**Kick-off: axis motor for a six-axis robot arm**

Our robot customer needs a closed 2 kW AC servo motor with a holding brake and an absolute encoder. The arm works among dust and water jets and must keep its pose when power fails. Volume is 3,000 a year.

**Duty.** 9.5 N m continuous at 2,000 rpm, 24 N m for seconds, 3,000 rpm top speed, smooth at slow path speeds. Rotor inertia up to 16 kg cm². The brake holds 12 N m unpowered; the braked shaft may rock 1 degree in all. The bearings last 20,000 h at 2,000 rpm with 1,000 N radial load 31 mm ahead of the mounting face. Fitting can push the shaft with 300 N either way.

**Position.** At least 100,000 steps a turn. The turn count survives power-off on the arm's 3.6 V battery, at 50 µA or less.

**Supply.** 200 V three-phase amplifier, 15 A continuous, 35 A for seconds; 24 V brake output, 1 A; 5 V for the encoder.

**Interfaces.** Flange 130 mm square; pilot 110 h7, 4 mm high; four M10 bolts in 12 mm holes on a 110 mm square, driven from the motor's side. The pilot must come free without prying. Shaft end 28 mm, ending 55 mm from the face, with an 8 x 7 x 40 key and an M8 end thread. Reducer grease reaches the face. The harness has a size 3A power plug (three phases, earth, two brake leads) and a 10-pole round signal plug.

**Limits.** 245 mm behind the face; 145 mm above the shaft axis with cables plugged in; otherwise inside the flange square. 12 kg. IP65, ambient up to 40 °C.

**Shop.** We machine, press, wind and assemble in house. Regular suppliers cover forging, extrusion, casting, moulding in plastic and rubber, sheet work, sintering, springs, gears, circuit boards, heat treatment, plating and painting, besides catalogue parts.

---

**What the arm asks of the shaft**

9.5 N m at 2,000 rpm is 1.99 kW. The 24 N m peak sizes the torque path, and the continuous torque sizes the copper. IP65 means no air through the motor, so heat leaves through the frame and flange. Length, height and inertia limits decide the layout.

**Rotor diameter: inertia against length**

Torque grows with diameter squared times length, inertia with the fourth power. I choose a rotor 69 mm across the magnets and 70 mm long. At 9.5 N m the shear in the gap is 18 kPa, and 46 kPa at peak.

An 80 mm rotor would need only 52 mm of length, but its inertia comes to about 19 kg cm². A 58 mm rotor needs a 99 mm stack and makes the motor 248 mm long. The chosen one adds up to 14 kg cm²: yoke with the shaft inside it 7.5, magnets 3.6, balance plates 1.1, rest of the shaft 0.9, brake parts 1.0.

**Ten poles, twelve coils**

Eight poles on twelve slots cog 24 times a turn. Ten poles cog 60 times, with smaller steps, and use the winding better. The magnets stand in two rows, 3 degrees apart, which is half a cogging period.

Each tooth carries 24 turns of 1.3 mm wire, four coils in series per phase. I estimate 0.98 N m/A cold and 0.92 warm. Line back-EMF at 3,000 rpm is then 0.98 x 314 / √3 = 178 V. With 28 turns it would be 207 V, above the supply. Rated current is 9.5 / 0.92 = 10.3 A, and the peak is 26 A before saturation.

A phase has 96 turns of about 0.184 m in 1.33 mm² wire: 0.23 ohm cold, about 0.33 hot. The copper loses 3 x 10.3² x 0.33 = 105 W at rated torque.

The magnets are glued and wrapped in 0.25 mm of glass tape. At 3,000 rpm a 17 g magnet pulls with 55 N, which puts about 10 MPa in the band. The running gap is 0.5 mm.

**Holding the core in the frame**

Pins would need holes through the core's flux path, so the frame is shrunk over the stack. The rim is ground to 112.16 mm for a 112 H7 bore, giving 0.10 to 0.16 mm of interference. At 105 °C aluminium outgrows steel by about 0.09 mm. The last 0.01 mm still presses with 0.6 MPa: 0.6 x 24,600 mm² x 0.15 x 0.056 m = 124 N m.

The corners of the body are cut back as channels, so that a key reaches the M10 bolts. That leaves 14.5 mm from bolt axis to flank. The wall in the channels falls to about 4 mm at the rear, so the A356 casting is heat-treated to T6. Gravity die casting suits this; pressure die casting traps gas that blisters in the treatment.

**Shaft and bearings**

The bearings are 155.5 mm apart and the load hangs 45 mm ahead of the front one, which carries 1.29 kN. A 6006 (13.3 kN) would last about 9,000 h. A 6206 (19.5 kN) lasts about 29,000 h. It is fixed by a screwed retainer, a shaft collar and a circlip, and takes the fitting push. The rear 6204 floats against a wave washer, so the shaft can grow.

The shaft is C45. Bending at the front bearing is 45 N m on 30 mm, or 17 MPa. The key bears with 24 N m / 14 mm on 96 mm², or 18 MPa.

**A brake with two faces**

The brake sits in the rear housing, ahead of the rear bearing, so one casting carries brake, bearing and encoder. Outboard of the bearing, it would need another shield and joint.

Six springs of 120 N clamp a lined disc of 35 mm mean radius between an armature and a fixed plate. At a friction of 0.28 they hold 2 x 0.28 x 720 x 0.035 = 14.1 N m; at 0.35, 17.6 N m. Springs 10% weak still hold 12.7 N m. With 105 N each, springs 3% weak would already hold less than 12 and could let the arm sink on someone. One face would hold half, and need twice the springs and magnet pull. The coil is 30 ohm: 0.8 A and 19 W at 24 V. I estimate 820 N of pull across the 0.25 mm gap, hot and at 21.6 V. A 36 ohm coil would pull 730 N, only 10 N more than the springs.

The disc slides on a square hub with 0.08 mm of play. With the armature's guides, the braked shaft rocks 0.45 degrees. A spline could be tighter, but the limit does not call for one.

**Keeping the encoder's gap**

The code disc runs 0.3 mm from its mask. Mounted on the motor shaft, it would move by 185 mm x 9.5e-6 x 80 K = 0.14 mm as the motor warms, plus bearing float. So the encoder has its own hub in two 6801 bearings, in an aluminium ring that also carries the read head. An Oldham coupling drives it, 0.03 mm tight on ground tangs, without backlash.

A PPS barrier centres the ring and keeps it off the housing. I expect the encoder below 85 °C on a 105 °C housing. The disc gives 17 bits, 131,072 steps. A Hall counter on the back of the board reads a magnet in the hub and counts turns; only it stays on the battery, at about 30 µA.

**Plugs, leads and seals**

A power socket facing up leaves 67 mm above the block for socket, hood and cable bend. A 12 mm cable with an inner bend radius of four diameters takes 60 mm of that. An angled housing facing the rear avoids it. Its lever reaches 128 mm above the axis at the top of its swing.

Phase leads rise from a ring-shaped connection board through a rubber-lined window. The brake leads join them from a keyed plug, with a loop in the block that pays out 30 mm at assembly. Toothed washers and bare standoffs earth block and shell. The signal leads loop behind the encoder board. O-rings close the round joints, flat gaskets the connectors, and an FKM lip seal faces the grease. At 4.7 m/s its track on the shaft needs about 55 HRC; hardening isn't in the model yet.

**Making 3,000 a year**

- Frame and rear housing: gravity die-cast, turned, drilled, painted. The smaller block and cup are pressure die-cast in A380.
- 420,000 stator sheets a year justify a progressive die. The bonded stack is ground as one piece. Rotor sheets are stamped too.
- Insulators, lead duct, barrier and encoder base are moulded, with draft. Slot liners are die-cut PET, folded hot.
- Shaft, hubs, encoder ring and brake body are turned; the fits of shaft and hubs are ground.
- Retainer, armature, brake plate and disc are laser-cut; the brake's working plates are ground flat.
- Bearings, magnets, coupling, seals, connectors, optical parts and screws are bought.

**Building and opening it**

Front bearing and retainer go into the frame. Its barrel is heated to 160 °C and the wound stator drops in. The brake is built in the rear housing, and the rotor enters it with hub and disc in view. This unit slides through the stator and takes four M4 screws. Circlip, oil seal and power connector follow. The encoder is aligned on the bench and fitted as a unit.

Eight screws free the cup; the encoder stays held by three of its own. Two M6 jacking holes push the flange off its pilot. The front retainer's screws are covered by the stator, so the front bearing cannot be changed in service.

**Check against the brief**

- Torque, speed, smoothness: to be tested. Calculated currents are inside 15 and 35 A. PET liners limit the winding to about 130 °C, which the hot resistance already assumes, so heat balance and voltage under load must first be worked out. There is no winding thermometer; the buyer has yet to confirm that the amplifier's overload trip protects it.
- Inertia: met by calculation, 14 of 16 kg cm².
- Brake: holding not shown, as 12.7 N m with springs 10% weak rests on an assumed friction of 0.28. The lining's maker must guarantee 0.265, or the springs must grow. Springs 10% strong press with 792 N against an estimated 820 N of pull, which is just enough; larger springs would need a stronger coil within the 1 A. Lining friction and release to be tested. Rocking met, 0.45 of 1 degree. Current met, 0.8 of 1 A.
- Bearings: met on calculated life, about 29,000 h against 20,000; grease life to be tested, once a grease for 105 °C is chosen and its life calculated. Fitting push met: 300 N, where the fixed front bearing takes 5.6 kN, half its static rating.
- Encoder: steps met, 131,072; turn count, battery current and temperature to be tested.
- Size: the motor alone meets it, 219 mm behind the face and 128 mm above the axis, with the body inside the flange square. With cables plugged in it is to be tested, since the signal plug stands up beneath the power cable. Both plugs and cable bends must be drawn in before release, and the receptacle turned if they clash.
- Mass: about 10.8 kg estimated; to be weighed.
- IP65 at 40 °C: to be tested. NBR stands about 100 °C for long, less than the 105 °C housing, so O-rings, block gasket and the connector gasket on the block must change to FKM.
- Interfaces: met as drawn, with 130 mm flange, 110 x 4 mm pilot, 12 mm holes on 110 mm, 28 mm shaft end 55 mm out with key and M8 thread, and both sockets. A 16 mm bolt head has at most 88 mm² of flange under it round a 12 mm hole, so preload should stay near 10 kN, or 114 MPa. Each jacking hole leaves only 1.3 mm of metal to the bolt hole beside it; that wall's strength has to be calculated, or the hole moved.

design.py (build123d, millimetres) builds the pieces and their assembly, and ends with product, the parts list, where each made piece names the folder of its shop programs. Its other words: bodies: what moves as one, the first standing still; joins: how the copies of a body hold; joints: a tree, each at 0 in the pose drawn; after: joints that move first; holds_by: the pair that keeps a setting, or hand, or load; flexible: thin and springy; stops: copies that meet at the end of a range; springs: their two ends; cables: drawn only; order: each copy with the way it comes from, and how far; show: about six seconds of the product at work; stands: false if it is held, hung or bolted down; mounted: what a wall, door or bench holds; part_of: the larger machine; in_place: wound, tied or threaded where it sits; yearly: how many are made in a year; spec: the ratings, loads, sizes and flows of such a product; aside: pushed off its place meanwhile; drives: what moves each axis; tolerances: datums, sizes and fits that matter, by piece. Part 1 of 2:

FILE: design.py
"""AC servo motor for a robot axis: 2 kW, 200 V, 130 mm flange, holding brake, absolute encoder.

Round pieces are built along z, which points from the shaft end to the encoder; y is up.
A station (..._AT) is a distance behind the mounting face, a level (..._UP) a height above the shaft.
"""
from math import atan2, cos, degrees, radians, sin

from build123d import *


# Frame with its flange
FLANGE, FLANGE_T, FLANGE_R = 130, 12, 13
BOLT_SQUARE, BOLT_HOLE = 110, 12
JACK_HOLES = [(-60, 46), (60, -46)]  # M6
PILOT_D, PILOT_H = 110, 4  # pilot 110 h7 for the gearbox
FRAME_L, FRAME_HALF, FRAME_FLAT = 126, 62.5, 40.5
CHANNEL_R, RIDGE_R, BLEND_R = 10, 3, 2
DRAFT, CORE_DRAFT, LEAD_IN = 0.5, 3, 0.5
DISH_IN, DISH_OUT, DISH_AT, WALL_AT = 56, 100, 1, 7  # cored front wall
ROOM_D, NECK_D, RIB_T, RIB_AT = 107, 72, 5, 18  # bearing neck and its ribs
SEAL_D, SEAL_W, SEAL_STOP_D, RELIEF_D = 47, 7, 43, 55  # DIN 3760 seal 30 x 47 x 7
SPIGOT_D, SPIGOT_L, SPIGOT_PLAY = 113, 6, 0.08
SEAT_UP, SEAT_AT = 61.5, 89
WINDOW_W, WINDOW_L, WINDOW_R, WINDOW_AT = 22, 10, 3.5, 116  # way for the leads
TIE_HOLES = [(-56.5, 34.5), (-34.5, -56.5), (56.5, -34.5), (34.5, 56.5)]
FRAME_DOWEL, DOWEL_D, DOWEL_L = (55.5, 33.5), 3, 10
EARTH_X, EARTH_AT, EARTH_TURN = 8, 100, 200

# Bearings
FRONT_BORE, FRONT_D, FRONT_W, FRONT_AT = 30, 62, 16, 6  # ISO 15 size 6206
REAR_BORE, REAR_D, REAR_W, REAR_AT = 20, 47, 14, 162.5  # ISO 15 size 6204
RETAINER_D, RETAINER_T, RETAINER_PCD = 86, 3, 73
RETAINER_AT = FRONT_AT + FRONT_W
NECK_AT = RETAINER_AT - 0.1  # the outer ring stands proud, so that the retainer clamps it
WAVE_T = 1.5
CLIP_D, CLIP_T = 28.6, 1.5  # DIN 471 groove for a 30 shaft

# Rear housing
REAR_L, REAR_HALF, REAR_FLAT, EDGE_R = 44, 62, 40, 1
LUG_T, NOTCH_IN, NOTCH_UP, NOTCH_R = 10, 51.2, 28.5, 4.5
BOSS_D, BOSS_L = 95, 12
PAD_X, PAD_AT, PAD_W, PAD_L, PAD_UP = -19, 147.5, 25, 26, 63.5
BRAKE_ROOM_D, BRAKE_PILOT_L, TAIL_BORE = 106, 8, 40
POCKET_IN, POCKET_OUT, POCKET_DEPTH = 56, 78, 15
CORD, GLAND_DEPTH, GLAND_W = 1.5, 1.15, 2  # O-ring glands

# Stator: twelve teeth, one coil of 24 turns on each
TEETH, STATOR_D, STATOR_BORE = 12, 112, 70.5
STACK_AT, STACK_L, SHEET_T = 35, 70, 0.5
TOOTH_W, SLOT_IN, SLOT_OUT, SLOT_R = 9, 36.7, 49.8, 0.3
SLOT_MOUTH = 3.6  # passes a winding needle 2.8 wide; the lane between two finished coils is 3.4
FIRST_TOOTH = 117
LINER_T, CUFF = 0.35, 2.5  # the liner stands out of the stack by its cuff: 2.8 of creepage from wire to iron
SADDLE_R, CHEEK_H, INNER_CHEEK_H = 1.3, 10, 7.5
COPPER_D, WIRE_D = 1.3, 1.34  # bare, and over the enamel
WIRE_PITCH, COIL_LEAD, COIL_L = 1.38, 10.3, STACK_L + 2 * CUFF
LAYERS = [range(0, 9), range(7, 0, -1), range(2, 9), range(7, 6, -1)]  # the turns' places along the tooth
FIRST_TURN = SLOT_OUT - LINER_T - WIRE_D / 2 - LAYERS[0][-1] * WIRE_PITCH
BOARD_T, STAR_D, STAR_BORE = 1.6, 109, 72
STAR_AT = STACK_AT + STACK_L + CHEEK_H
PHASE_PADS = [(-7, 50), (0, 50), (7, 50)]
PHASE_AT, POWER_LEAD, BRAKE_LEAD, SIGNAL_LEAD = STAR_AT + BOARD_T + 1.3, 2.6, 1.4, 0.8
BRAKE_LEAD_X = 3.5
SHRINK_FIT = 0.16  # the stack is ground h6 for the frame's H7 bore: it stays tight when hot, and the corner channels stay elastic when cold

# Rotor: ten poles in two rows, half a cogging period apart
POLES, ROW_SKEW = 10, 3
YOKE_D, YOKE_SHEET_T, MAGNET_T, MAGNET_EDGE, MAGNET_SPAN, GLUE_LINE = 61, 1, 4, 2.5, 33, 0.03
STOP_W, STOP_H, TAB_W, TAB_H, STACK_PCD, STACK_HOLE = 1.5, 0.8, 6, 1.5, 46, 4
BAND_T, BALANCE_D, BALANCE_T = 0.25, 66, 4
PRESS_FIT = 0.04

# Shaft
END_D, END_L, END_STEP = 28, 55, 5
KEY_W, KEY_H, KEY_L, KEY_DEPTH, KEY_AT = 8, 7, 40, 4, -31  # DIN 6885 A 8 x 7
COLLAR_D, CORE_SEAT_D, WAIST_D, HUB_SEAT_D, SHOULDER_D, TAIL_D = 38, 34, 30, 26, 24.5, 16
HUB_AT, HUB_L, HUB_FIT = 121, 13.5, 0.03
HUB_KEY_W, HUB_KEY_L, HUB_KEY_DEPTH, HUB_KEYWAY = 5, 10, 3, 2.3  # DIN 6885 A 5 x 5
TAIL_AT = REAR_AT + REAR_W + LEAD_IN

# Oldham coupling to the encoder: it takes up the shaft's end float, growth and offset, and passes little heat
COUPLING_D, COUPLING_L, TANG_W, TANG_H, TANG_FIT, COUPLING_FLOAT = 16, 7, 5, 3, 0.03, 0.5
COUPLING_AT = TAIL_AT + COUPLING_FLOAT
TANG_BAND = 0.005  # plus or minus, on the width of tangs and slots

# Brake
BRAKE_D, BRAKE_PLAY, BRAKE_BORE, BRAKE_AT, BRAKE_L = 104, 0.06, 30, 140, 22
GROOVE_IN, GROOVE_OUT, GROOVE_DEPTH, LEAD_SLOT, LEAD_SLOT_DEPTH = 54, 76, 15, 10, 6
AIR_GAP, ARMATURE_T, PLATE_T, PLATE_D, PLATE_BORE = 0.25, 5.8, 3.8, 103, 54
DISC_D, CARRIER_D, CARRIER_T, LINING_BORE, LINING_T, KEYING_HOLE, KEYING_PCD = 82, 79, 2, 58, 1.5, 6, 68
HUB_SQUARE, HUB_CORNER_R, HUB_D, HUB_COLLAR, HUB_NOSE, HUB_NOSE_ANGLE = 34, 2, 44, 7, 2, 30
HUB_PLAY, GUIDE_PLAY = 0.08, 0.1  # the braked shaft rocks 0.45 degrees
RECESS_D, RECESS_DEPTH = 46, 1.5
SPRING_D, SPRING_WIRE, SPRING_PCD, SPRING_HOLE, SPRING_DEPTH, SPRING_FREE = 9, 1.5, 90, 9.5, 17, 24.1  # seven working turns: 120 N in place
GUIDE_HOLE, SPACER_PCD, MOUNT_PCD, MOUNT_SINK = 8, 92, 87, 10
SPACER_D = GUIDE_HOLE - GUIDE_PLAY
BRAKE_DOWEL = (-43.5, 0)
LEAD_NOTCH, LEAD_NOTCH_UP, DUCT_UP, DUCT_FLOOR, DUCT_H = 11, 43, 43.6, 1.4, 6.8
BRAKE_HEADER = (6, 7.6, 4.8)
ARMATURE_AT = BRAKE_AT - AIR_GAP - ARMATURE_T
CARRIER_AT = ARMATURE_AT - LINING_T - CARRIER_T
PLATE_AT = CARRIER_AT - LINING_T - PLATE_T
SPACER_L = BRAKE_AT - PLATE_AT - PLATE_T
DUCT_AT = PLATE_AT - 0.5

# Encoder housing
BARRIER_T, RING_T, RING_D = 3.5, 3, 95
BARRIER_RINGS, CUP_RING = (74, 68), 72  # bores of the O-rings
WEB_D, WEB_T, BARRIER_SPIGOT_L, BARRIER_SPIGOT_BORE, BARRIER_PLAY = 64, 2, 2.5, 35, 0.1
RELIEF_RING = (91, 81)  # hollows between the barrier's screw seats
RING_PILOT_D, RING_PILOT_L, RING_BORE, NOSE_D, NOSE_T = 30, 5.5, 19, 25, 7.8
LAND_D, LAND_T, LAND_UP = 67.2, 2, 26.2
RING_DOWEL, ENCODER_SINK = (0, -43), 7
CUP_D, CUP_L, CUP_DRAFT, CUP_WALL, CUP_R = 72, 30.5, 2, 2.2, 2.5
FOOT_T, FOOT_UP, FLAT_UP, CEILING_UP = 3, 44.5, 33, 26
CUP_PCD, CUP_ANGLES = 86, (35, 145, 215, 325)
SOCKET_AT, SOCKET_BASE, SOCKET_T, SOCKET_PITCH, SOCKET_D, SOCKET_H, SOCKET_HOLE = 204, 21, 2, 17, 13, 9, 12
SOCKET_UP = FLAT_UP + 0.8
BARRIER_AT = FRAME_L + REAR_L + BOSS_L
RING_AT = BARRIER_AT + BARRIER_T
CUP_AT = RING_AT + RING_T

# Encoder
SPINDLE_D, SPINDLE_BEARING_D, SPINDLE_BEARING_W, SPINDLE_BEARINGS_AT = 12, 21, 5, (185.5, 192.5)  # ISO 15 size 6801
ABUTMENT_D, PRELOAD_T, SNAP_D, SNAP_T = 14.5, 1, 22, 1.2
BASE_D, BASE_T, BASE_UP, POST_D, POST_H, POST_PCD, PEG_D, PEG_PCD = 58, 2, 23, 6, 12.2, 50, 2, 52
SHIM_T = 0.3  # picked in steps of 0.05, to set the mask 0.3 from the disc
CODE_D, CODE_BORE, CODE_T, CODE_AT, CODE_HUB_D = 42, 12, 1, 199, 16
CENTRING_ROOM = 0.3  # the disc is pushed true to its tracks, within 0.003, while the hub turns in its bearings; then the glue is cured
TURN_MAGNET_D, TURN_MAGNET_T, CODE_HUB_END = 6, 2, 202
CODE_HUB_AT = COUPLING_AT + COUPLING_L + COUPLING_FLOAT
SPINDLE_SHOULDER_AT = SPINDLE_BEARINGS_AT[1] + SPINDLE_BEARING_W
SNAP_AT = SPINDLE_BEARINGS_AT[0] - PRELOAD_T - SNAP_T
TRACK_R, OPTICS_ANGLE, LED_D, LED_H, LED_PADS_R = 17, 210, 4.7, 5.5, 26
ENCODER_D, ENCODER_UP, HEADER_UP, BOARD_HEADER = 60, 18, 8, (12, 4.2, 4.2)
BASE_AT = CUP_AT + LAND_T
ENCODER_AT = BASE_AT + POST_H + SHIM_T

# Connector block and power connector (size 3A: insert 21 x 21, two M3 screws 30 apart)
BLOCK_AT, BLOCK_UP, BLOCK_W, BLOCK_L, BLOCK_FOOT, BLOCK_TOP_W, BLOCK_H = 107.5, 64, 64, 35, 3.5, 39, 13.5
BLOCK_HOLES = [(x, y) for x in (-27.5, 27.5) for y in (-12, 12)]
HOLLOW_W, HOLLOW_L, ROOF_T, PORT, GASKET_T, STANDOFF_D = 30, 27, 3, 18, 3, 6.4
SHELL_AT, SHELL_UP, SHELL_W, SHELL_H, SHELL_BACK, SHELL_FRONT = 110, 79, 24, 26, 12, 25
EAR_PITCH, EAR_R, EAR_T, SHELL_BASE = 30, 5, 3.5, 27
INSERT, INSERT_UP, INSERT_AT, INSERT_L = 21, 92.8, 120, 20
CONTACTS = [(-6, -4), (0, -4), (6, -4), (-6, 2.5), (6, 2.5), (0, 5.5)]  # U, V, W, brake, brake, earth
STUD_AT, STUD_D, LEVER_HALF, LEVER_T, FIXING_AT = 127.5, 4, 14, 1, 124

# Depths of threads and dowel holes
PITCH = {2: 0.4, 2.5: 0.45, 3: 0.5, 4: 0.7, 6: 1, 8: 1.25}
RETAINER_THREAD, TIE_THREAD, BLOCK_THREAD, MOUNT_THREAD, RING_THREAD = 8, 11, 6.5, 9.5, 7
EAR_THREAD, SOCKET_THREAD, END_THREAD, SPACER_THREAD = 7.5, 4, 20, 7
DOWEL_DEEP, DOWEL_SHALLOW, DOWEL_FREE = 6, 4, 5

UPRIGHT = (Align.CENTER, Align.CENTER, Align.MIN)
HANGING = (Align.CENTER, Align.CENTER, Align.MAX)


def polar(r, angle, across=0):
    """The point at radius r and that angle, moved sideways by across."""
    a = radians(angle)
    return (r * cos(a) - across * sin(a), r * sin(a) + across * cos(a))


def bolt_circle(d, count, start=0):
    return [polar(d / 2, start + 360 * k / count) for k in range(count)]


TOOTH_ANGLES = [FIRST_TOOTH + 360 * k / TEETH for k in range(TEETH)]
RETAINER_HOLES = bolt_circle(RETAINER_PCD, 4, 45)
KEYING_HOLES = bolt_circle(KEYING_PCD, 8)
SPRING_HOLES = bolt_circle(SPRING_PCD, 6, 15)
SPACER_HOLES = bolt_circle(SPACER_PCD, 3, 45)
MOUNT_HOLES = bolt_circle(MOUNT_PCD, 3)
RING_HOLES = bolt_circle(CUP_PCD, 4, 45)
ENCODER_HOLES = bolt_circle(CUP_PCD, 3, 60)  # under the foot of the cup
CUP_HOLES = [polar(CUP_PCD / 2, a) for a in CUP_ANGLES]
POST_HOLES = bolt_circle(POST_PCD, 3, 30)
PEGS = bolt_circle(PEG_PCD, 2)
STACK_HOLES = bolt_circle(STACK_PCD, 5, 54)
SOCKET_HOLES = [(x * SOCKET_PITCH / 2, y * SOCKET_PITCH / 2) for x in (-1, 1) for y in (-1, 1)]
SOCKET_PINS = [(2.2 * (k - (n - 1) / 2), y) for y, n in ((-2.2, 3), (0, 4), (2.2, 3)) for k in range(n)]
LED_PADS = [polar(LED_PADS_R, OPTICS_ANGLE, side) for side in (-1.27, 1.27)]


def level(up, along=0):
    """A plane that looks up, so far above the axis and so far along it."""
    return Plane((0, up, along), x_dir=(1, 0, 0), z_dir=(0, 1, 0))


def facing_front(z):
    return Plane((0, 0, z), x_dir=(-1, 0, 0), z_dir=(0, 0, -1))


def mirrored(points):
    """Points as they lie on a plane that faces the front."""
    return [(-x, y) for x, y in points]


def half_section(points):
    """The (diameter, z) outline of a turned shape, to be revolved about z."""
    with BuildSketch(Plane.XZ) as section:
        with BuildLine():
            Polyline([(d / 2, z) for d, z in points], close=True)
        make_face()
    return section.sketch


def circles(plane, points, d):
    with BuildSketch(plane) as sketch:
        with Locations(*points):
            Circle(d / 2)
    return sketch.sketch


def annulus(outer, inner, z=0):
    with BuildSketch(Plane.XY.offset(z)) as sketch:
        Circle(outer / 2)
        Circle(inner / 2, mode=Mode.SUBTRACT)
    return sketch.sketch


def tap_drill(d):
    return round(d - PITCH[d], 2)


def tapped(plane, points, d, depth):
    """Blind threads under that plane; the tap drill goes two pitches deeper."""
    with BuildPart() as holes:
        extrude(circles(plane, points, d), amount=-depth)
        extrude(circles(plane, points, tap_drill(d)), amount=-depth - 2 * PITCH[d])
    return holes.part


def body_outline(half, flat, z=0):
    """The square body with a channel at each corner, through which a key reaches the flange bolts."""
    with BuildSketch(Plane.XY.offset(z)) as outline:
        Rectangle(2 * half, 2 * flat)
        Rectangle(2 * flat, 2 * half)
        fillet(outline.vertices().sort_by_distance((0, 0, 0))[:4], CHANNEL_R)
        fillet(outline.vertices().sort_by_distance((0, 0, 0))[-8:], RIDGE_R)
    return outline.sketch


# ---------------------------------------------------------------- housings

def frame_outside(length=FRAME_L):
    """Flange and body as the die forms them."""
    with BuildPart() as outside:
        with BuildSketch():
            RectangleRounded(FLANGE, FLANGE, FLANGE_R)
        extrude(amount=FLANGE_T, taper=2 * DRAFT)
        extrude(body_outline(FRAME_HALF, FRAME_FLAT, FLANGE_T), amount=length - FLANGE_T, taper=DRAFT)
        flange_back = outside.faces().filter_by(Plane.XY).sort_by(Axis.Z)[1]
        fillet(flange_back.inner_wires()[0].edges(), BLEND_R)
    return outside.part


def frame_pockets():
    """The hollows between the ribs that tie the bearing neck to the wall"""
    with BuildPart() as pockets:
        with BuildSketch(facing_front(RETAINER_AT + 2)) as plan:
            Circle(ROOM_D / 2 - 1)
            Circle(NECK_D / 2, mode=Mode.SUBTRACT)
            with Locations(*RETAINER_HOLES):
                Circle(4.5, mode=Mode.SUBTRACT)
            with PolarLocations(0, 4, angular_range=180):
                Rectangle(FLANGE, RIB_T, mode=Mode.SUBTRACT)
            fillet(plan.vertices(), 2.8)
        extrude(amount=RETAINER_AT + 2 - WALL_AT, taper=CORE_DRAFT)
        fillet(pockets.edges().group_by(Axis.Z)[0], 1.5)
    return pockets.part


FRAME_DISH = [(DISH_IN - 2, -PILOT_H - 2), (DISH_OUT + 2, -PILOT_H - 2), (DISH_OUT, DISH_AT - 1), (DISH_OUT - 2, DISH_AT),
              (DISH_IN + 2, DISH_AT), (DISH_IN, DISH_AT - 1)]
FRAME_ROOM = [(RETAINER_D - 4, RETAINER_AT + 2), (RETAINER_D + 4, RIB_AT), (ROOM_D - 1, RIB_AT), (ROOM_D, STACK_AT + 2),
              (RETAINER_D - 4, STACK_AT + 2)]
SEAL_BORE = [(SEAL_D + 1, -PILOT_H), (SEAL_D, 1 - PILOT_H), (SEAL_D, SEAL_W - PILOT_H), (SEAL_STOP_D, SEAL_W - PILOT_H)]
FRAME_BORE = [(SPIGOT_D + 1, FRAME_L), (SPIGOT_D, FRAME_L - 1), (SPIGOT_D, FRAME_L - SPIGOT_L - 1), (STATOR_D, FRAME_L - SPIGOT_L - 2),
              (STATOR_D, STACK_AT), (RETAINER_D + 2, STACK_AT), (RETAINER_D + 2, NECK_AT), (FRONT_D + 1, NECK_AT),
              (FRONT_D, NECK_AT - LEAD_IN), (FRONT_D, FRONT_AT), (RELIEF_D, FRONT_AT), (RELIEF_D, FRONT_AT - 1), (SEAL_STOP_D, FRONT_AT - 1)]


def make_frame():
    with BuildPart() as frame:
        add(frame_outside())
        Cylinder(PILOT_D / 2, PILOT_H, align=HANGING)
        chamfer(frame.edges().sort_by(Axis.Z)[0], LEAD_IN)
        revolve(half_section(FRAME_DISH), Axis.Z, mode=Mode.SUBTRACT)
        revolve(half_section(FRAME_ROOM), Axis.Z, mode=Mode.SUBTRACT)
        add(frame_pockets(), mode=Mode.SUBTRACT)
        revolve(half_section([(0, FRAME_L), *FRAME_BORE, *SEAL_BORE[::-1], (0, -PILOT_H)]), Axis.Z, mode=Mode.SUBTRACT)
        extrude(circles(Plane.XY, GridLocations(BOLT_SQUARE, BOLT_SQUARE, 2, 2), BOLT_HOLE), amount=FLANGE_T + 1, mode=Mode.SUBTRACT)
        extrude(circles(Plane.XY, JACK_HOLES, 6), amount=FLANGE_T + 1, mode=Mode.SUBTRACT)
        add(tapped(Plane.XY.offset(NECK_AT), RETAINER_HOLES, 3, RETAINER_THREAD), mode=Mode.SUBTRACT)
        add(tapped(Plane.XY.offset(FRAME_L), TIE_HOLES, 4, TIE_THREAD), mode=Mode.SUBTRACT)
        extrude(circles(Plane.XY.offset(FRAME_L), [FRAME_DOWEL], DOWEL_D), amount=-DOWEL_DEEP, mode=Mode.SUBTRACT)
        # Level seat for the connector block, left bare of paint, with the window and the hole for the earth screw
        with BuildSketch(level(SEAT_UP, SEAT_AT)):
            Rectangle(FLANGE, FRAME_L - SEAT_AT, align=(Align.CENTER, Align.MAX))
        extrude(amount=2, mode=Mode.SUBTRACT)
        with BuildSketch(level(SEAT_UP, WINDOW_AT)):
            RectangleRounded(WINDOW_W, WINDOW_L, WINDOW_R)
        extrude(amount=-8, mode=Mode.SUBTRACT)
        add(tapped(level(SEAT_UP, BLOCK_AT), BLOCK_HOLES, 3, BLOCK_THREAD), mode=Mode.SUBTRACT)
        extrude(circles(level(SEAT_UP, EARTH_AT), [(EARTH_X, 0)], 4), amount=-8, mode=Mode.SUBTRACT)
    return frame.part


def rear_outside(boss=BOSS_L):
    """The rear housing's skin: a notch behind each screw lug, the round boss, and the label pad."""
    with BuildPart() as outside:
        extrude(body_outline(REAR_HALF, REAR_FLAT), amount=REAR_L, taper=DRAFT)
        with BuildSketch(facing_front(REAR_L + 1)):
            with PolarLocations(0, 4):
                with Locations((NOTCH_IN, NOTCH_UP)):
                    RectangleRounded(20, 20, NOTCH_R, align=(Align.MIN, Align.MIN))
        extrude(amount=REAR_L + 1 - LUG_T, taper=DRAFT, mode=Mode.SUBTRACT)
        fillet(outside.faces().sort_by(Axis.Z)[-1].edges(), EDGE_R)
        revolve(half_section([(0, REAR_L), (BOSS_D + 0.6, REAR_L), (BOSS_D + 0.2, REAR_L + BOSS_L - LEAD_IN),
                              (BOSS_D - 0.8 - 2 * (boss - BOSS_L), REAR_L + boss), (0, REAR_L + boss)]), Axis.Z)
        back = outside.faces().filter_by(Plane.XY).sort_by(Axis.Z)[-2]
        fillet(back.inner_wires()[0].edges(), EDGE_R)
        with BuildSketch(level(PAD_UP - 2.5, PAD_AT - FRAME_L)):
            with Locations((PAD_X, 0)):
                RectangleRounded(PAD_W, PAD_L, 2)
        extrude(amount=2.5, taper=15)
        fillet(outside.faces().sort_by(Axis.Y)[-1].edges(), 0.6)
        roof = outside.faces().filter_by(lambda face: face.inner_wires()).sort_by(Axis.Y)[-1]
        fillet(roof.inner_wires()[0].edges(), 0.6)
    return outside.part


FLOOR = BRAKE_AT + BRAKE_L - FRAME_L
WAVE_SEAT = REAR_AT + REAR_W + WAVE_T - FRAME_L
REAR_ROOM = [(0, -SPIGOT_L - 2), (BRAKE_ROOM_D, -SPIGOT_L - 2), (BRAKE_D + 0.6, FLOOR - BRAKE_PILOT_L), (0, FLOOR - BRAKE_PILOT_L)]
REAR_BORES = [(BRAKE_D + 0.6, FLOOR - BRAKE_PILOT_L), (BRAKE_D, FLOOR - BRAKE_PILOT_L + LEAD_IN), (BRAKE_D, FLOOR), (REAR_D + 1, FLOOR),
              (REAR_D, FLOOR + LEAD_IN), (REAR_D, WAVE_SEAT), (TAIL_BORE, WAVE_SEAT)]
SPIGOT, GLAND_AT = [(SPIGOT_D - 1, -SPIGOT_L), (SPIGOT_D - SPIGOT_PLAY, LEAD_IN - SPIGOT_L), (SPIGOT_D - SPIGOT_PLAY, 0)], -4


def rear_pockets():
    """Six hollows round the rear bearing's seat"""
    with BuildPart() as pockets:
        with BuildSketch(Plane.XY.offset(FLOOR - 2)) as plan:
            Circle(POCKET_OUT / 2)
            Circle(POCKET_IN / 2, mode=Mode.SUBTRACT)
            with PolarLocations(0, 3):
                Rectangle(BOSS_D, RIB_T, mode=Mode.SUBTRACT)
            fillet(plan.vertices(), 3)
        extrude(amount=POCKET_DEPTH + 2, taper=CORE_DRAFT)
        fillet(pockets.edges().group_by(Axis.Z)[-1], 1.5)
    return pockets.part


def make_rear_housing():
    end = REAR_L + BOSS_L
    with BuildPart() as housing:
        add(rear_outside())
        revolve(half_section([(0, -SPIGOT_L), *SPIGOT, (0, 0)]), Axis.Z)
        extrude(annulus(SPIGOT_D, SPIGOT_D - 2 * GLAND_DEPTH, GLAND_AT), amount=GLAND_W, mode=Mode.SUBTRACT)
        revolve(half_section(REAR_ROOM), Axis.Z, mode=Mode.SUBTRACT)
        revolve(half_section([(0, FLOOR - BRAKE_PILOT_L), *REAR_BORES, (TAIL_BORE, end), (0, end)]), Axis.Z, mode=Mode.SUBTRACT)
        add(rear_pockets(), mode=Mode.SUBTRACT)
        extrude(circles(Plane.XY, TIE_HOLES, 4.5), amount=LUG_T, mode=Mode.SUBTRACT)
        extrude(circles(Plane.XY, [FRAME_DOWEL], DOWEL_D + 0.1), amount=DOWEL_FREE, mode=Mode.SUBTRACT)
        add(tapped(facing_front(FLOOR), mirrored(MOUNT_HOLES), 4, MOUNT_THREAD), mode=Mode.SUBTRACT)
        extrude(circles(Plane.XY.offset(FLOOR), [BRAKE_DOWEL], DOWEL_D), amount=DOWEL_DEEP, mode=Mode.SUBTRACT)
        add(tapped(Plane.XY.offset(end), RING_HOLES + ENCODER_HOLES, 3, RING_THREAD), mode=Mode.SUBTRACT)
        extrude(circles(Plane.XY.offset(end), [RING_DOWEL], DOWEL_D), amount=-DOWEL_SHALLOW, mode=Mode.SUBTRACT)
    return housing.part


EAR_HOLES = [(side * EAR_PITCH / 2, BLOCK_AT - SHELL_AT) for side in (-1, 1)]


def block_casting():
    """The stepped pedestal of the power connector; z is up, and y points to the flange."""
    with BuildPart() as block:
        with BuildSketch():
            RectangleRounded(BLOCK_W, BLOCK_L, 1.5)
        extrude(amount=BLOCK_FOOT, taper=1.5)
        with BuildSketch(Plane.XY.offset(BLOCK_FOOT)):
            RectangleRounded(BLOCK_TOP_W, BLOCK_L - 0.4, 1.5)
        extrude(amount=BLOCK_H - BLOCK_FOOT, taper=1.5)
        fillet(block.faces().sort_by(Axis.Z)[-1].edges(), 0.6)
        with BuildSketch() as hollow:
            Rectangle(HOLLOW_W, HOLLOW_L)
            with Locations(*EAR_HOLES):
                Circle(3.5, mode=Mode.SUBTRACT)
            fillet(hollow.vertices(), 2)
        extrude(amount=BLOCK_H - ROOF_T, taper=CORE_DRAFT, mode=Mode.SUBTRACT)
        with BuildSketch(Plane.XY.offset(BLOCK_H - ROOF_T)):
            with Locations((0, BLOCK_AT - SHELL_AT)):
                RectangleRounded(PORT, PORT, 3)
        extrude(amount=ROOF_T, taper=CORE_DRAFT, mode=Mode.SUBTRACT)
        ceiling = block.faces().filter_by(Plane.XY).sort_by(Axis.Z)[-2]
        fillet(ceiling.inner_wires()[0].edges(), EDGE_R)
        # Four standoffs, bare of paint, reach through the gasket: they earth the block, and the rubber is squeezed by a sixth
        extrude(circles(facing_front(0), BLOCK_HOLES, STANDOFF_D), amount=BLOCK_UP - SEAT_UP, taper=CORE_DRAFT)
    return block.part


def make_connector_block():
    with BuildPart() as block:
        add(block_casting())
        extrude(circles(Plane.XY, BLOCK_HOLES, 3.4), amount=BLOCK_FOOT, both=True, mode=Mode.SUBTRACT)
        add(tapped(Plane.XY.offset(BLOCK_H), EAR_HOLES, 3, EAR_THREAD), mode=Mode.SUBTRACT)
    return block.part


def make_block_gasket():
    """Its plug lines the frame's window, grips the phase leads and lets the brake's slide; the opening is for the earth screw"""
    with BuildPart() as gasket:
        with BuildSketch():
            RectangleRounded(BLOCK_W + 1, BLOCK_L + 1, 2)
            RectangleRounded(HOLLOW_W, HOLLOW_L / 2, 2, align=(Align.CENTER, Align.MIN), mode=Mode.SUBTRACT)
            with Locations(*BLOCK_HOLES):
                Circle(STANDOFF_D / 2 + 0.2, mode=Mode.SUBTRACT)
        extrude(amount=GASKET_T)
        with BuildSketch(facing_front(0)):
            with Locations((0, BLOCK_AT - WINDOW_AT)):
                RectangleRounded(WINDOW_W, WINDOW_L, WINDOW_R)
        extrude(amount=SEAT_UP - SPIGOT_D / 2 - 0.5, taper=1)
        for places, d in (([x for x, up in PHASE_PADS], POWER_LEAD), ((-BRAKE_LEAD_X, BRAKE_LEAD_X), BRAKE_LEAD + 0.4)):
            extrude(circles(Plane.XY, [(x, BLOCK_AT - PHASE_AT) for x in places], d), amount=2 * GASKET_T, both=True, mode=Mode.SUBTRACT)
    return gasket.part


BARRIER_HOLES = [*RING_HOLES, *CUP_HOLES, *ENCODER_HOLES, RING_DOWEL]
BARRIER_SPIGOT = [(BARRIER_SPIGOT_BORE, 0), (BARRIER_SPIGOT_BORE + 0.2, -BARRIER_SPIGOT_L), (TAIL_BORE - 1, -BARRIER_SPIGOT_L),
                  (TAIL_BORE - BARRIER_PLAY, LEAD_IN - BARRIER_SPIGOT_L), (TAIL_BORE - BARRIER_PLAY, 0)]


def make_heat_barrier():
    """Centres the adapter ring on the housing, so that the two nowhere touch; an O-ring lies in each face.
    With the screws it passes 0.35 W/K, and the encoder stays under 85 C on a housing of 105 C."""
    with BuildPart() as barrier:
        revolve(half_section([(RING_PILOT_D, 0), *BARRIER_SPIGOT, (RING_D, 0), (RING_D - 0.2, BARRIER_T), (WEB_D, BARRIER_T),
                              (WEB_D - 1, WEB_T), (RING_PILOT_D, WEB_T)]), Axis.Z)
        for bore, z in zip(BARRIER_RINGS, (0, BARRIER_T - GLAND_DEPTH)):
            extrude(annulus(bore + 2 * GLAND_W, bore, z), amount=GLAND_DEPTH, mode=Mode.SUBTRACT)
        with BuildSketch(Plane.XY.offset(BARRIER_T)) as hollows:
            add(annulus(*RELIEF_RING))
            for hole in BARRIER_HOLES:
                with PolarLocations(CUP_PCD / 2, 1, degrees(atan2(hole[1], hole[0]))):
                    Rectangle(20, 8.5, mode=Mode.SUBTRACT)
            fillet(hollows.vertices(), 0.8)
        extrude(amount=-GLAND_DEPTH, mode=Mode.SUBTRACT)
        extrude(circles(Plane.XY, BARRIER_HOLES, 3.4), amount=BARRIER_T, taper=1, mode=Mode.SUBTRACT)
    return barrier.part


RING_FRONT = [(RING_PILOT_D - 1, -RING_PILOT_L), (RING_PILOT_D - BARRIER_PLAY, LEAD_IN - RING_PILOT_L), (RING_PILOT_D - BARRIER_PLAY, 0), (RING_D, 0)]
RING_SEAT = [(SPINDLE_BEARING_D + 1, -RING_PILOT_L), (SPINDLE_BEARING_D, LEAD_IN - RING_PILOT_L), (SPINDLE_BEARING_D, SPINDLE_SHOULDER_AT - RING_AT),
             (RING_BORE, SPINDLE_SHOULDER_AT - RING_AT), (RING_BORE, RING_T + LAND_T + NOSE_T)]
RING_BACK = [(NOSE_D - 0.6, RING_T + LAND_T + NOSE_T), (NOSE_D, RING_T + LAND_T + NOSE_T - 0.3), (NOSE_D, RING_T + LAND_T),
             (LAND_D - 1, RING_T + LAND_T), (LAND_D, RING_T + LAND_T - LEAD_IN), (LAND_D, RING_T), (RING_D, RING_T)]


def make_adapter_ring():
    """The encoder's chassis: it holds the code hub's two bearings and the read head, so the optical gap is its own."""
    with BuildPart() as ring:
        revolve(half_section([*RING_FRONT, *RING_BACK[::-1], *RING_SEAT[::-1]]), Axis.Z)
        extrude(annulus(SNAP_D, RING_BORE, SNAP_AT - RING_AT), amount=SNAP_T + 0.1, mode=Mode.SUBTRACT)
        # The flat on the land clocks the cup
        with Locations((0, LAND_UP, RING_T)):
            Box(LAND_D, LAND_D, LAND_T, align=(Align.CENTER, Align.MIN, Align.MIN), mode=Mode.SUBTRACT)
        extrude(circles(Plane.XY, RING_HOLES, 3.4), amount=RING_T, mode=Mode.SUBTRACT)
        with Locations(*[(x, y, RING_T) for x, y in ENCODER_HOLES]):
            CounterSinkHole(1.7, ENCODER_SINK / 2, counter_sink_angle=90)
        extrude(circles(Plane.XY, [RING_DOWEL], DOWEL_D + 0.1), amount=RING_T, mode=Mode.SUBTRACT)
        extrude(circles(Plane.XY, CUP_HOLES + POST_HOLES, 2.5), amount=RING_T + LAND_T, mode=Mode.SUBTRACT)
    return ring.part


def cup_casting():
    with BuildPart() as cup:
        with BuildSketch():
            Circle(RING_D / 2)
            split(bisect_by=level(FOOT_UP), keep=Keep.BOTTOM)
        extrude(amount=FOOT_T, taper=CUP_DRAFT)
        with BuildPart() as dome:
            extrude(circles(Plane.XY.offset(FOOT_T), [(0, 0)], CUP_D), amount=CUP_L - FOOT_T, taper=CUP_DRAFT)
            split(bisect_by=level(FLAT_UP), keep=Keep.BOTTOM)
            fillet(dome.faces().sort_by(Axis.Z)[-1].edges(), CUP_R)
        fillet(cup.faces().filter_by(Plane.XY).sort_by(Axis.Z)[1].inner_wires()[0].edges(), EDGE_R)
        # The hollow runs through the foot, and leaves a pad under the flat for the receptacle's screws
        with BuildPart(mode=Mode.SUBTRACT) as hollow:
            with BuildSketch() as plan:
                Circle(CUP_D / 2 - CUP_WALL)
                split(bisect_by=level(CEILING_UP + 1), keep=Keep.BOTTOM)
                fillet(plan.vertices().group_by(Axis.Y)[-1], 4)
            extrude(amount=CUP_L - CUP_WALL, taper=CUP_DRAFT)
            fillet(hollow.faces().sort_by(Axis.Z)[-1].edges(), EDGE_R)
        extrude(annulus(CUP_RING + 2 * GLAND_W, CUP_RING), amount=GLAND_DEPTH, mode=Mode.SUBTRACT)
    return cup.part


def make_encoder_cup():
    flat = level(FLAT_UP, SOCKET_AT - CUP_AT)
    with BuildPart() as cup:
        add(cup_casting())
        extrude(circles(flat, [(0, 0)], SOCKET_HOLE), amount=-8, mode=Mode.SUBTRACT)
        add(tapped(flat, SOCKET_HOLES, 2, SOCKET_THREAD), mode=Mode.SUBTRACT)
        extrude(circles(Plane.XY, RING_HOLES, 3.4), amount=FOOT_T, mode=Mode.SUBTRACT)
        extrude(circles(Plane.XY, CUP_HOLES, 2.9), amount=FOOT_T, mode=Mode.SUBTRACT)
    return cup.part


# ---------------------------------------------------------------- stator

def slot_corners(angle):
    """The outline of the slot that follows the tooth at that angle; its mouth reaches into the bore."""
    half = 180 / TEETH
    lip = (SLOT_IN - SLOT_MOUTH / 2 * sin(radians(half))) / cos(radians(half))
    flanks = [[polar(STATOR_BORE / 2 - 1, angle + half, -side * SLOT_MOUTH / 2), polar(lip, angle + half, -side * SLOT_MOUTH / 2),
               polar(SLOT_IN, tooth, side * TOOTH_W / 2), polar(SLOT_OUT, tooth, side * TOOTH_W / 2)]
              for tooth, side in ((angle, 1), (angle + 2 * half, -1))]
    return [*flanks[0], polar(SLOT_OUT / cos(radians(half)), angle + half), *flanks[1][::-1]]


def make_stator_lamination():
    with BuildPart() as lamination:
        with BuildSketch(mode=Mode.PRIVATE) as slot:
            Polygon(*slot_corners(FIRST_TOOTH), align=None)
            fillet(slot.vertices(), SLOT_R)
        with BuildSketch():
            Circle((STATOR_D + SHRINK_FIT) / 2)
            Circle(STATOR_BORE / 2, mode=Mode.SUBTRACT)
            with PolarLocations(0, TEETH):
                add(slot.sketch, mode=Mode.SUBTRACT)
        extrude(amount=SHEET_T)
    return lamination.part


def make_tooth_insulator():
    """Caps one end of a tooth: a saddle for the wire between two cheeks, located by the liners' cuffs. x runs along the tooth."""
    length = SLOT_OUT - SLOT_IN
    with BuildPart() as insulator:
        with BuildSketch(Plane.YZ) as saddle:
            Rectangle(TOOTH_W, CUFF + SADDLE_R, align=(Align.CENTER, Align.MIN))
            fillet(saddle.vertices().group_by(Axis.Y)[-1], SADDLE_R)
        extrude(amount=length / 2 + 0.5, both=True)
        with BuildSketch():
            with Locations((-length / 2, 0)):
                Rectangle(1.2, 15, align=(Align.MAX, Align.CENTER))
        extrude(amount=INNER_CHEEK_H, taper=1)
        with BuildSketch():
            with Locations((length / 2, 0)):
                Rectangle(2, 22, align=(Align.MIN, Align.CENTER))
        extrude(amount=CHEEK_H, taper=1)
    return insulator.part


def make_slot_liner():
    """Lines a whole slot, from lip to lip, in one piece. It is built in the slot that follows a tooth on the x axis."""
    half = 180 / TEETH
    with BuildPart() as liner:
        with BuildSketch() as section:
            Polygon(polar(SLOT_IN / cos(radians(half)), half), *slot_corners(0)[2:-2], align=None)
            fillet(section.vertices(), 2 * LINER_T)
            offset(amount=-LINER_T, mode=Mode.SUBTRACT)
            with PolarLocations(SLOT_IN, 1, half):
                Rectangle(6, SLOT_MOUTH, mode=Mode.SUBTRACT)
        extrude(amount=COIL_L / 2, both=True)
    return liner.part


def coil_strands():
    """Where the wire passes through the slots, in winding order: (along the tooth, beside it)."""
    strands = []
    for layer, places in enumerate(LAYERS):
        for place in places:
            along, beside = FIRST_TURN + place * WIRE_PITCH, (TOOTH_W + WIRE_D) / 2 + LINER_T + layer * WIRE_PITCH
            climbs = place == places[-1] and layer < len(LAYERS) - 1
            strands += [(along, beside), (along, -beside - climbs * WIRE_PITCH)]
    return strands


def turn_radius(strand):
    """Each layer bends round the saddle and the layers under it."""
    return abs(strand[1]) - TOOTH_W / 2 - LINER_T + SADDLE_R


def coil_corners():
    """Each quarter turn: its radius, how far the wire steps along the tooth in it, and the straight that follows."""
    strands, corners = coil_strands(), []
    for here, there in zip(strands, strands[1:]):
        radius, step = turn_radius(here), (there[0] - here[0]) / 2
        corners += [(radius, step, abs(here[1] - there[1]) - 2 * radius), (radius, step, COIL_L + COIL_LEAD * (there == strands[-1]))]
    return corners


def wire_section(point, heading):
    return circles(Plane(point, x_dir=(1, 0, 0), z_dir=heading), [(0, 0)], WIRE_D)


def make_coil():
    point, heading, inward = Vector(*coil_strands()[0]), Vector(0, 0, -1), Vector(0, -1, 0)
    with BuildPart() as coil:
        lengths = [extrude(wire_section(point, heading), -COIL_L - COIL_LEAD, mode=Mode.PRIVATE)]
        for radius, step, straight in coil_corners():
            centre = point + inward * radius
            sections = [wire_section(centre - inward.rotate(Axis.X, -a) * radius + (step * a / 90, 0, 0), heading.rotate(Axis.X, -a)) for a in range(0, 91, 18)]
            point, heading, inward = centre + heading * radius + (step, 0, 0), inward, -heading
            lengths.append(loft(sections, mode=Mode.PRIVATE) if step else revolve(sections[0], Axis(centre, (-1, 0, 0)), 90, mode=Mode.PRIVATE))
            lengths.append(extrude(wire_section(point, heading), straight, mode=Mode.PRIVATE))
            point += heading * straight
        faces = ShapeList(face for length in lengths for face in length.faces())
        cuts = faces.filter_by(GeomType.PLANE)
        add(Solid(Shell(faces - cuts + cuts.group_by(Axis.Z)[-1])))
    return coil.part


COIL_ENDS = [[polar(along, angle, beside) for along, beside in (coil_strands()[0], coil_strands()[-1])] for angle in TOOTH_ANGLES]
COIL_HOLE, PHASE_HOLE = 1.5, 2


def make_connection_board():
    with BuildPart() as board:
        extrude(annulus(STAR_D, STAR_BORE), amount=BOARD_T)
        extrude(circles(Plane.XY, [end for ends in COIL_ENDS for end in ends], COIL_HOLE), amount=BOARD_T, mode=Mode.SUBTRACT)
        extrude(circles(Plane.XY, PHASE_PADS, PHASE_HOLE), amount=BOARD_T, mode=Mode.SUBTRACT)
    return board.part


# ---------------------------------------------------------------- rotor

# Each step of the shaft, from its free end to the collar: (diameter, station of its outer end)
FRONT_STEPS = [(END_D, -END_L), (FRONT_BORE + 0.01, -END_STEP), (COLLAR_D, RETAINER_AT)]
REAR_STEPS = [(TAIL_D, TAIL_AT + TANG_H), (REAR_BORE + 0.01, TAIL_AT), (SHOULDER_D, REAR_AT),
              (HUB_SEAT_D + HUB_FIT, HUB_AT + HUB_L + LEAD_IN), (WAIST_D, HUB_AT),
              (CORE_SEAT_D + PRESS_FIT, STACK_AT + STACK_L + BALANCE_T + 1), (COLLAR_D, STACK_AT - BALANCE_T)]


def stepped(steps, way):
    """The (diameter, z) outline of those steps, each with a lead-in."""
    points = []
    for k, (d, z) in enumerate(steps):
        points += [(steps[k - 1][0], z)] * (k > 0) + [(d - 0.8, z), (d, z + way * LEAD_IN)]
    return points


def make_shaft():
    with BuildPart() as shaft:
        revolve(half_section([(0, -END_L), *stepped(FRONT_STEPS, 1), *stepped(REAR_STEPS, -1)[::-1], (0, TAIL_AT + TANG_H)]), Axis.Z)
        extrude(annulus(COLLAR_D, CLIP_D, FRONT_AT), amount=-CLIP_T - 0.1, mode=Mode.SUBTRACT)
        add(tapped(facing_front(-END_L), [(0, 0)], 8, END_THREAD), mode=Mode.SUBTRACT)
        with BuildSketch(level(END_D / 2 - KEY_DEPTH, KEY_AT)):
            SlotOverall(KEY_L, KEY_W, rotation=90)
        extrude(amount=KEY_H, mode=Mode.SUBTRACT)
        with BuildSketch(level(HUB_SEAT_D / 2 - HUB_KEY_DEPTH, HUB_AT + HUB_L / 2)):
            SlotOverall(HUB_KEY_L, HUB_KEY_W, rotation=90)
        extrude(amount=HUB_KEY_W, mode=Mode.SUBTRACT)
        # Groove for the tabs of the rotor laminations, open to the rear
        with BuildSketch(level(CORE_SEAT_D / 2 - TAB_H - 0.3)):
            SlotCenterPoint((0, -STACK_AT - STACK_L / 2 - 3), (0, -STACK_AT), TAB_W + 0.1)
        extrude(amount=KEY_H, mode=Mode.SUBTRACT)
        # Two flats leave the tang that drives the coupling
        with Locations((0, 0, TAIL_AT)), GridLocations(0, TANG_W + TAIL_D, 1, 2):
            Box(2 * TAIL_D, TAIL_D, TANG_H, align=UPRIGHT, mode=Mode.SUBTRACT)
    return shaft.part


STOP_ANGLES = [ROW_SKEW / 2 + 360 * k / POLES for k in range(POLES)]


def make_rotor_lamination():
    """The stops between the magnets stand half the skew off the tab, so the second row is the same sheet turned over."""
    with BuildPart() as lamination:
        with BuildSketch():
            Circle(YOKE_D / 2)
            with PolarLocations(YOKE_D / 2, POLES, STOP_ANGLES[0]):
                RectangleRounded(2 * STOP_H, STOP_W, 0.5)
            Circle(CORE_SEAT_D / 2, mode=Mode.SUBTRACT)
            with Locations((0, CORE_SEAT_D / 2)):
                RectangleRounded(TAB_W, 2 * TAB_H, 0.5)
            with Locations(*STACK_HOLES):
                Circle(STACK_HOLE / 2, mode=Mode.SUBTRACT)
        extrude(amount=YOKE_SHEET_T)
    return lamination.part


def make_magnet():
    """Crowned: its edges are five eighths as thick as its middle."""
    seat, half = YOKE_D / 2, MAGNET_SPAN / 2
    with BuildPart() as magnet:
        with BuildSketch():
            with BuildLine():
                back = CenterArc((0, 0), seat + GLUE_LINE, -half, MAGNET_SPAN)
                crown = ThreePointArc(polar(seat + MAGNET_EDGE, -half), (seat + MAGNET_T, 0), polar(seat + MAGNET_EDGE, half))
                Line(back @ 0, crown @ 0)
                Line(back @ 1, crown @ 1)
            make_face()
        extrude(amount=STACK_L / 2, dir=(0, 0, 1))
    return magnet.part


def make_ring(outer, inner, length):
    """Any plain ring: washers, bearing rings, the band, a spring's envelope."""
    with BuildPart() as ring:
        extrude(annulus(outer, inner), amount=length)
    return ring.part


def make_balance_plate():
    with BuildPart() as plate:
        extrude(annulus(BALANCE_D, CORE_SEAT_D), amount=BALANCE_T)
        chamfer(plate.edges().group_by(Axis.Z)[0], 0.3)
    return plate.part


def make_bearing_retainer():
    with BuildPart() as retainer:
        extrude(annulus(RETAINER_D, RELIEF_D), amount=RETAINER_T)
        with Locations(*[(x, y, RETAINER_T) for x, y in RETAINER_HOLES]):
            CounterSinkHole(1.7, 3.4, counter_sink_angle=90)
    return retainer.part


# ---------------------------------------------------------------- brake

BRAKE_STEP = BRAKE_L - BRAKE_PILOT_L - 1
BRAKE_PILOT = [(BRAKE_D - 1, BRAKE_L), (BRAKE_D - BRAKE_PLAY, BRAKE_L - LEAD_IN), (BRAKE_D - BRAKE_PLAY, BRAKE_STEP)]


def make_brake_body():
    with BuildPart() as body:
        revolve(half_section([(BRAKE_BORE, 0), (BRAKE_BORE, BRAKE_L), *BRAKE_PILOT, (PLATE_D, BRAKE_STEP), (PLATE_D, 0)]), Axis.Z)
        extrude(annulus(GROOVE_OUT, GROOVE_IN), amount=GROOVE_DEPTH, mode=Mode.SUBTRACT)
        with BuildSketch():
            with Locations((0, GROOVE_OUT / 2 - 2)):
                Rectangle(LEAD_SLOT, BRAKE_D / 2, align=(Align.CENTER, Align.MIN))
        extrude(amount=LEAD_SLOT_DEPTH, mode=Mode.SUBTRACT)
        extrude(circles(Plane.XY, SPRING_HOLES, SPRING_HOLE), amount=SPRING_DEPTH, mode=Mode.SUBTRACT)
        add(tapped(facing_front(0), mirrored(SPACER_HOLES), 4, SPACER_THREAD), mode=Mode.SUBTRACT)
        extrude(circles(Plane.XY, MOUNT_HOLES, 4.5), amount=BRAKE_L, mode=Mode.SUBTRACT)
        extrude(circles(Plane.XY, MOUNT_HOLES, 8), amount=MOUNT_SINK, mode=Mode.SUBTRACT)
        extrude(circles(Plane.XY.offset(BRAKE_L), [BRAKE_DOWEL], DOWEL_D + 0.1), amount=-DOWEL_FREE, mode=Mode.SUBTRACT)
    return body.part


def notched_plate(bore):
    """The outline of armature and fixed plate; the notch passes the lead duct."""
    with BuildSketch() as outline:
        add(annulus(PLATE_D, bore))
        with Locations((0, LEAD_NOTCH_UP)):
            RectangleRounded(LEAD_NOTCH, 20, 1, align=(Align.CENTER, Align.MIN), mode=Mode.SUBTRACT)
    return outline.sketch


def make_armature():
    """Its three reamed holes ride on the spacers, which take the braking torque; the recess clears the hub's nose."""
    with BuildPart() as armature:
        extrude(notched_plate(BRAKE_BORE), amount=ARMATURE_T)
        Cylinder(RECESS_D / 2, RECESS_DEPTH, align=UPRIGHT, mode=Mode.SUBTRACT)
        extrude(circles(Plane.XY, SPACER_HOLES, GUIDE_HOLE), amount=ARMATURE_T, mode=Mode.SUBTRACT)
    return armature.part


def make_brake_plate():
    with BuildPart() as plate:
        extrude(notched_plate(PLATE_BORE), amount=PLATE_T)
        extrude(circles(Plane.XY, SPACER_HOLES, 4.5), amount=PLATE_T, mode=Mode.SUBTRACT)
    return plate.part


def make_brake_disc(square=HUB_SQUARE):
    with BuildPart() as disc:
        with BuildSketch():
            Circle(CARRIER_D / 2)
            RectangleRounded(square, square, HUB_CORNER_R, mode=Mode.SUBTRACT)
            with Locations(*KEYING_HOLES):
                Circle(KEYING_HOLE / 2, mode=Mode.SUBTRACT)
        extrude(amount=CARRIER_T)
    return disc.part


def make_brake_lining(thickness=LINING_T):
    """Moulded round the disc's rim and through its holes, then faced on both sides: one size, and no glue line, counts in the air gap."""
    with BuildPart() as lining:
        extrude(annulus(DISC_D, LINING_BORE, -thickness), amount=CARRIER_T + 2 * thickness)
        add(make_brake_disc(), mode=Mode.SUBTRACT)
    return lining.part


def make_brake_hub():
    with BuildPart() as hub:
        extrude(annulus(HUB_D, HUB_SEAT_D), amount=HUB_L)
        chamfer(hub.edges().filter_by(GeomType.CIRCLE), LEAD_IN)
        # The square stands on a round collar; its tapered nose finds a disc that lies 1 mm or 4 degrees off
        with BuildPart(mode=Mode.INTERSECT) as square:
            Cylinder(HUB_D, HUB_COLLAR, align=UPRIGHT)
            Box(HUB_SQUARE - HUB_PLAY, HUB_SQUARE - HUB_PLAY, HUB_L - HUB_NOSE, align=UPRIGHT)
            extrude(square.faces().sort_by(Axis.Z)[-1], amount=HUB_NOSE, taper=HUB_NOSE_ANGLE)
        # The keyway lies under a corner, where the wall is thickest
        with PolarLocations(HUB_SEAT_D / 2, 1, 45):
            Box(2 * HUB_KEYWAY, HUB_KEY_W, HUB_L, align=UPRIGHT, mode=Mode.SUBTRACT)
    return hub.part

def make_brake_spacer():
    with BuildPart() as spacer:
        extrude(annulus(SPACER_D, 4.2), amount=SPACER_L)
        chamfer(spacer.faces().sort_by(Axis.Z)[0].outer_wire().edges(), 0.3)
    return spacer.part


def make_lead_duct():
    """Potted into the brake body's slot, it carries the coil's leads past armature and disc to the header. z is up, and y points to the flange."""
    length = BRAKE_AT + LEAD_SLOT_DEPTH - DUCT_AT
    with BuildPart() as duct:
        with BuildSketch():
            Rectangle(LEAD_SLOT - 0.1, length, align=(Align.CENTER, Align.MAX))
        extrude(amount=DUCT_H, taper=0.5)
        with BuildSketch(Plane.XY.offset(DUCT_FLOOR)):
            Rectangle(BRAKE_HEADER[0], 3 * length)
        extrude(amount=DUCT_H, taper=-1, mode=Mode.SUBTRACT)
        with Locations((0, -length)):
            Box(BRAKE_HEADER[0], 2 * LEAD_SLOT_DEPTH, DUCT_FLOOR, align=UPRIGHT, mode=Mode.SUBTRACT)
    return duct.part


def make_brake_spring():
    return make_ring(SPRING_D, SPRING_D - 2 * SPRING_WIRE, SPRING_DEPTH + AIR_GAP)


# ---------------------------------------------------------------- encoder

def make_encoder_base():
    """Carries the lamp under the code disc, and the board on three posts above it; two pegs locate the board."""
    with BuildPart() as base:
        with BuildSketch():
            Circle(BASE_D / 2)
            split(bisect_by=level(BASE_UP), keep=Keep.BOTTOM)
            Circle(NOSE_D / 2 + 0.05, mode=Mode.SUBTRACT)
        extrude(amount=BASE_T)
        extrude(circles(Plane.XY.offset(BASE_T), POST_HOLES, POST_D), amount=POST_H - BASE_T, taper=1)
        extrude(circles(Plane.XY, POST_HOLES, 3.1), amount=POST_H, taper=0.75, mode=Mode.SUBTRACT)
        extrude(circles(Plane.XY.offset(BASE_T), PEGS, 2 * PEG_D), amount=POST_H - BASE_T - 0.2, taper=1)
        extrude(circles(Plane.XY.offset(POST_H - 0.2), PEGS, PEG_D), amount=2.6)
        chamfer(base.edges().group_by(Axis.Z)[-1], 0.3)
        extrude(circles(Plane.XY.offset(BASE_T), [polar(TRACK_R, OPTICS_ANGLE)], LED_D + 3), amount=3, taper=1)
        with BuildSketch(Plane.XY.offset(BASE_T)):
            with PolarLocations(TRACK_R, 1, OPTICS_ANGLE):
                Circle(LED_D / 2 + 0.05)
                Rectangle(LED_D, 2.6, align=(Align.MIN, Align.CENTER))
        extrude(amount=3, mode=Mode.SUBTRACT)
    return base.part


# The code hub from its tang to its collar, and from its rear end to the same collar: (diameter, z)
HUB_SHOULDER, DISC_SEAT, HUB_END = [station - CODE_HUB_AT for station in (SPINDLE_SHOULDER_AT, CODE_AT, CODE_HUB_END)]
SPINDLE = [(SPINDLE_D - 0.6, -TANG_H), (SPINDLE_D + 0.01, 0.3 - TANG_H), (SPINDLE_D + 0.01, HUB_SHOULDER), (ABUTMENT_D, HUB_SHOULDER),
           (ABUTMENT_D, HUB_SHOULDER + 0.5), (CODE_HUB_D, HUB_SHOULDER + 0.5)]
DISC_SPIGOT = [(CODE_BORE - CENTRING_ROOM - 0.6, HUB_END), (CODE_BORE - CENTRING_ROOM, HUB_END - 0.3), (CODE_BORE - CENTRING_ROOM, DISC_SEAT), (CODE_HUB_D, DISC_SEAT)]
MAGNET_POCKET = TURN_MAGNET_D + 0.1


def make_code_hub():
    """The encoder's own spindle: tang, bearing seat, collar for the disc, and a pocket for the turn counter's magnet."""
    with BuildPart() as hub:
        revolve(half_section([(0, -TANG_H), *SPINDLE, *DISC_SPIGOT[::-1], (0, HUB_END)]), Axis.Z)
        extrude(circles(Plane.XY.offset(HUB_END), [(0, 0)], MAGNET_POCKET), amount=-TURN_MAGNET_T, mode=Mode.SUBTRACT)
        with GridLocations(TANG_W + SPINDLE_D, 0, 2, 1):
            Box(SPINDLE_D, 2 * SPINDLE_D, TANG_H, align=HANGING, mode=Mode.SUBTRACT)
    return hub.part


BEARING_SPACER_BORE, BEARING_SPACER_L = SPINDLE_D + 0.1, SPINDLE_BEARINGS_AT[1] - SPINDLE_BEARINGS_AT[0] - SPINDLE_BEARING_W


def make_bearing_spacer():
    return make_ring(ABUTMENT_D, BEARING_SPACER_BORE, BEARING_SPACER_L)


def make_coupling():
    """Two crossed slots, each with a lead-in, and tight on its ground, greased tang so that there is no backlash, hot or cold."""
    with BuildPart() as coupling:
        Cylinder(COUPLING_D / 2, COUPLING_L, align=UPRIGHT)
        Box(2 * COUPLING_D, TANG_W - TANG_FIT, TANG_H, align=UPRIGHT, mode=Mode.SUBTRACT)
        with Locations((0, 0, COUPLING_L)):
            Box(TANG_W - TANG_FIT, 2 * COUPLING_D, TANG_H, align=HANGING, mode=Mode.SUBTRACT)
        mouths = coupling.edges().filter_by(GeomType.LINE).group_by(Axis.Z)
        chamfer(mouths[0] + mouths[-1], 0.4)
    return coupling.part


def make_snap_ring():
    with BuildPart() as ring:
        extrude(annulus(SNAP_D, SNAP_D - 3.5), amount=SNAP_T)
        Box(5, SNAP_D, SNAP_T, align=(Align.CENTER, Align.MIN, Align.MIN), mode=Mode.SUBTRACT)
    return ring.part


def make_turn_magnet():
    with BuildPart() as magnet:
        Cylinder(TURN_MAGNET_D / 2, TURN_MAGNET_T, align=UPRIGHT)
    return magnet.part


def make_encoder_board():
    with BuildPart() as board:
        with BuildSketch():
            Circle(ENCODER_D / 2)
            split(bisect_by=level(ENCODER_UP), keep=Keep.BOTTOM)
            with Locations(*POST_HOLES):
                Circle(1.35, mode=Mode.SUBTRACT)
            with Locations(*PEGS):
                Circle(PEG_D / 2 + 0.05, mode=Mode.SUBTRACT)
        extrude(amount=BOARD_T)
    return board.part


def make_lamp():
    with BuildPart() as lamp:
        Cylinder(LED_D / 2, LED_H, align=UPRIGHT)
        fillet(lamp.edges().sort_by(Axis.Z)[-1], 1.8)
    return lamp.part


def make_box(width, length, height):
    """Any plain block: the detector, its mask and the turn counter."""
    with BuildPart() as box:
        Box(width, length, height, align=UPRIGHT)
    return box.part


def make_header(width, depth, height):
    """Entered from +y; the groove keys the plug."""
    with BuildPart() as header:
        Box(width, depth, height, align=UPRIGHT)
        add(make_plug(width, depth, height), mode=Mode.SUBTRACT)
    return header.part


def make_plug(width, depth, height):
    """For the header of those sizes; it stands 2.5 out of it."""
    with BuildPart() as plug:
        with Locations((0, 1.8, 0.6)):
            Box(width - 2, depth + 1.4, height - 1.6, align=UPRIGHT)
            Box(width / 3, depth + 1.4, height - 1, align=UPRIGHT)
    return plug.part


def make_receptacle():
    with BuildPart() as receptacle:
        with BuildSketch():
            RectangleRounded(SOCKET_BASE, SOCKET_BASE, 2)
        extrude(amount=SOCKET_T)
        Cylinder(SOCKET_D / 2, SOCKET_H, align=UPRIGHT)
        Cylinder(SOCKET_HOLE / 2 - 0.2, 4, align=HANGING)
        extrude(circles(Plane.XY.offset(SOCKET_T), [(0, 0)], SOCKET_D - 1.4), amount=SOCKET_H, mode=Mode.SUBTRACT)
        # The ramp that the cable plug's latch rides over
        with BuildSketch(Plane.YZ):
            with Locations((0.3 - SOCKET_D / 2, SOCKET_T)):
                Polygon((0, 0), (0, SOCKET_H - SOCKET_T), (-0.3, SOCKET_H - SOCKET_T), (-1.5, 4), (-1.5, 0), align=None)
        extrude(amount=1.2, both=True)
        extrude(circles(Plane.XY, SOCKET_HOLES, 2.2), amount=SOCKET_T, mode=Mode.SUBTRACT)
        extrude(circles(Plane.XY, SOCKET_PINS, 0.8), amount=SOCKET_H, both=True, mode=Mode.SUBTRACT)
    return receptacle.part


def make_receptacle_gasket():
    with BuildPart() as gasket:
        with BuildSketch():
            RectangleRounded(SOCKET_BASE + 0.6, SOCKET_BASE + 0.6, 2)
            Circle(SOCKET_HOLE / 2, mode=Mode.SUBTRACT)
            with Locations(*SOCKET_HOLES):
                Circle(1.1, mode=Mode.SUBTRACT)
        extrude(amount=1)
    return gasket.part


def make_contact(d, length):
    with BuildPart() as contact:
        Cylinder(d / 2, length, align=UPRIGHT)
        fillet(contact.edges().sort_by(Axis.Z)[-1], 0.4 * d)
    return contact.part
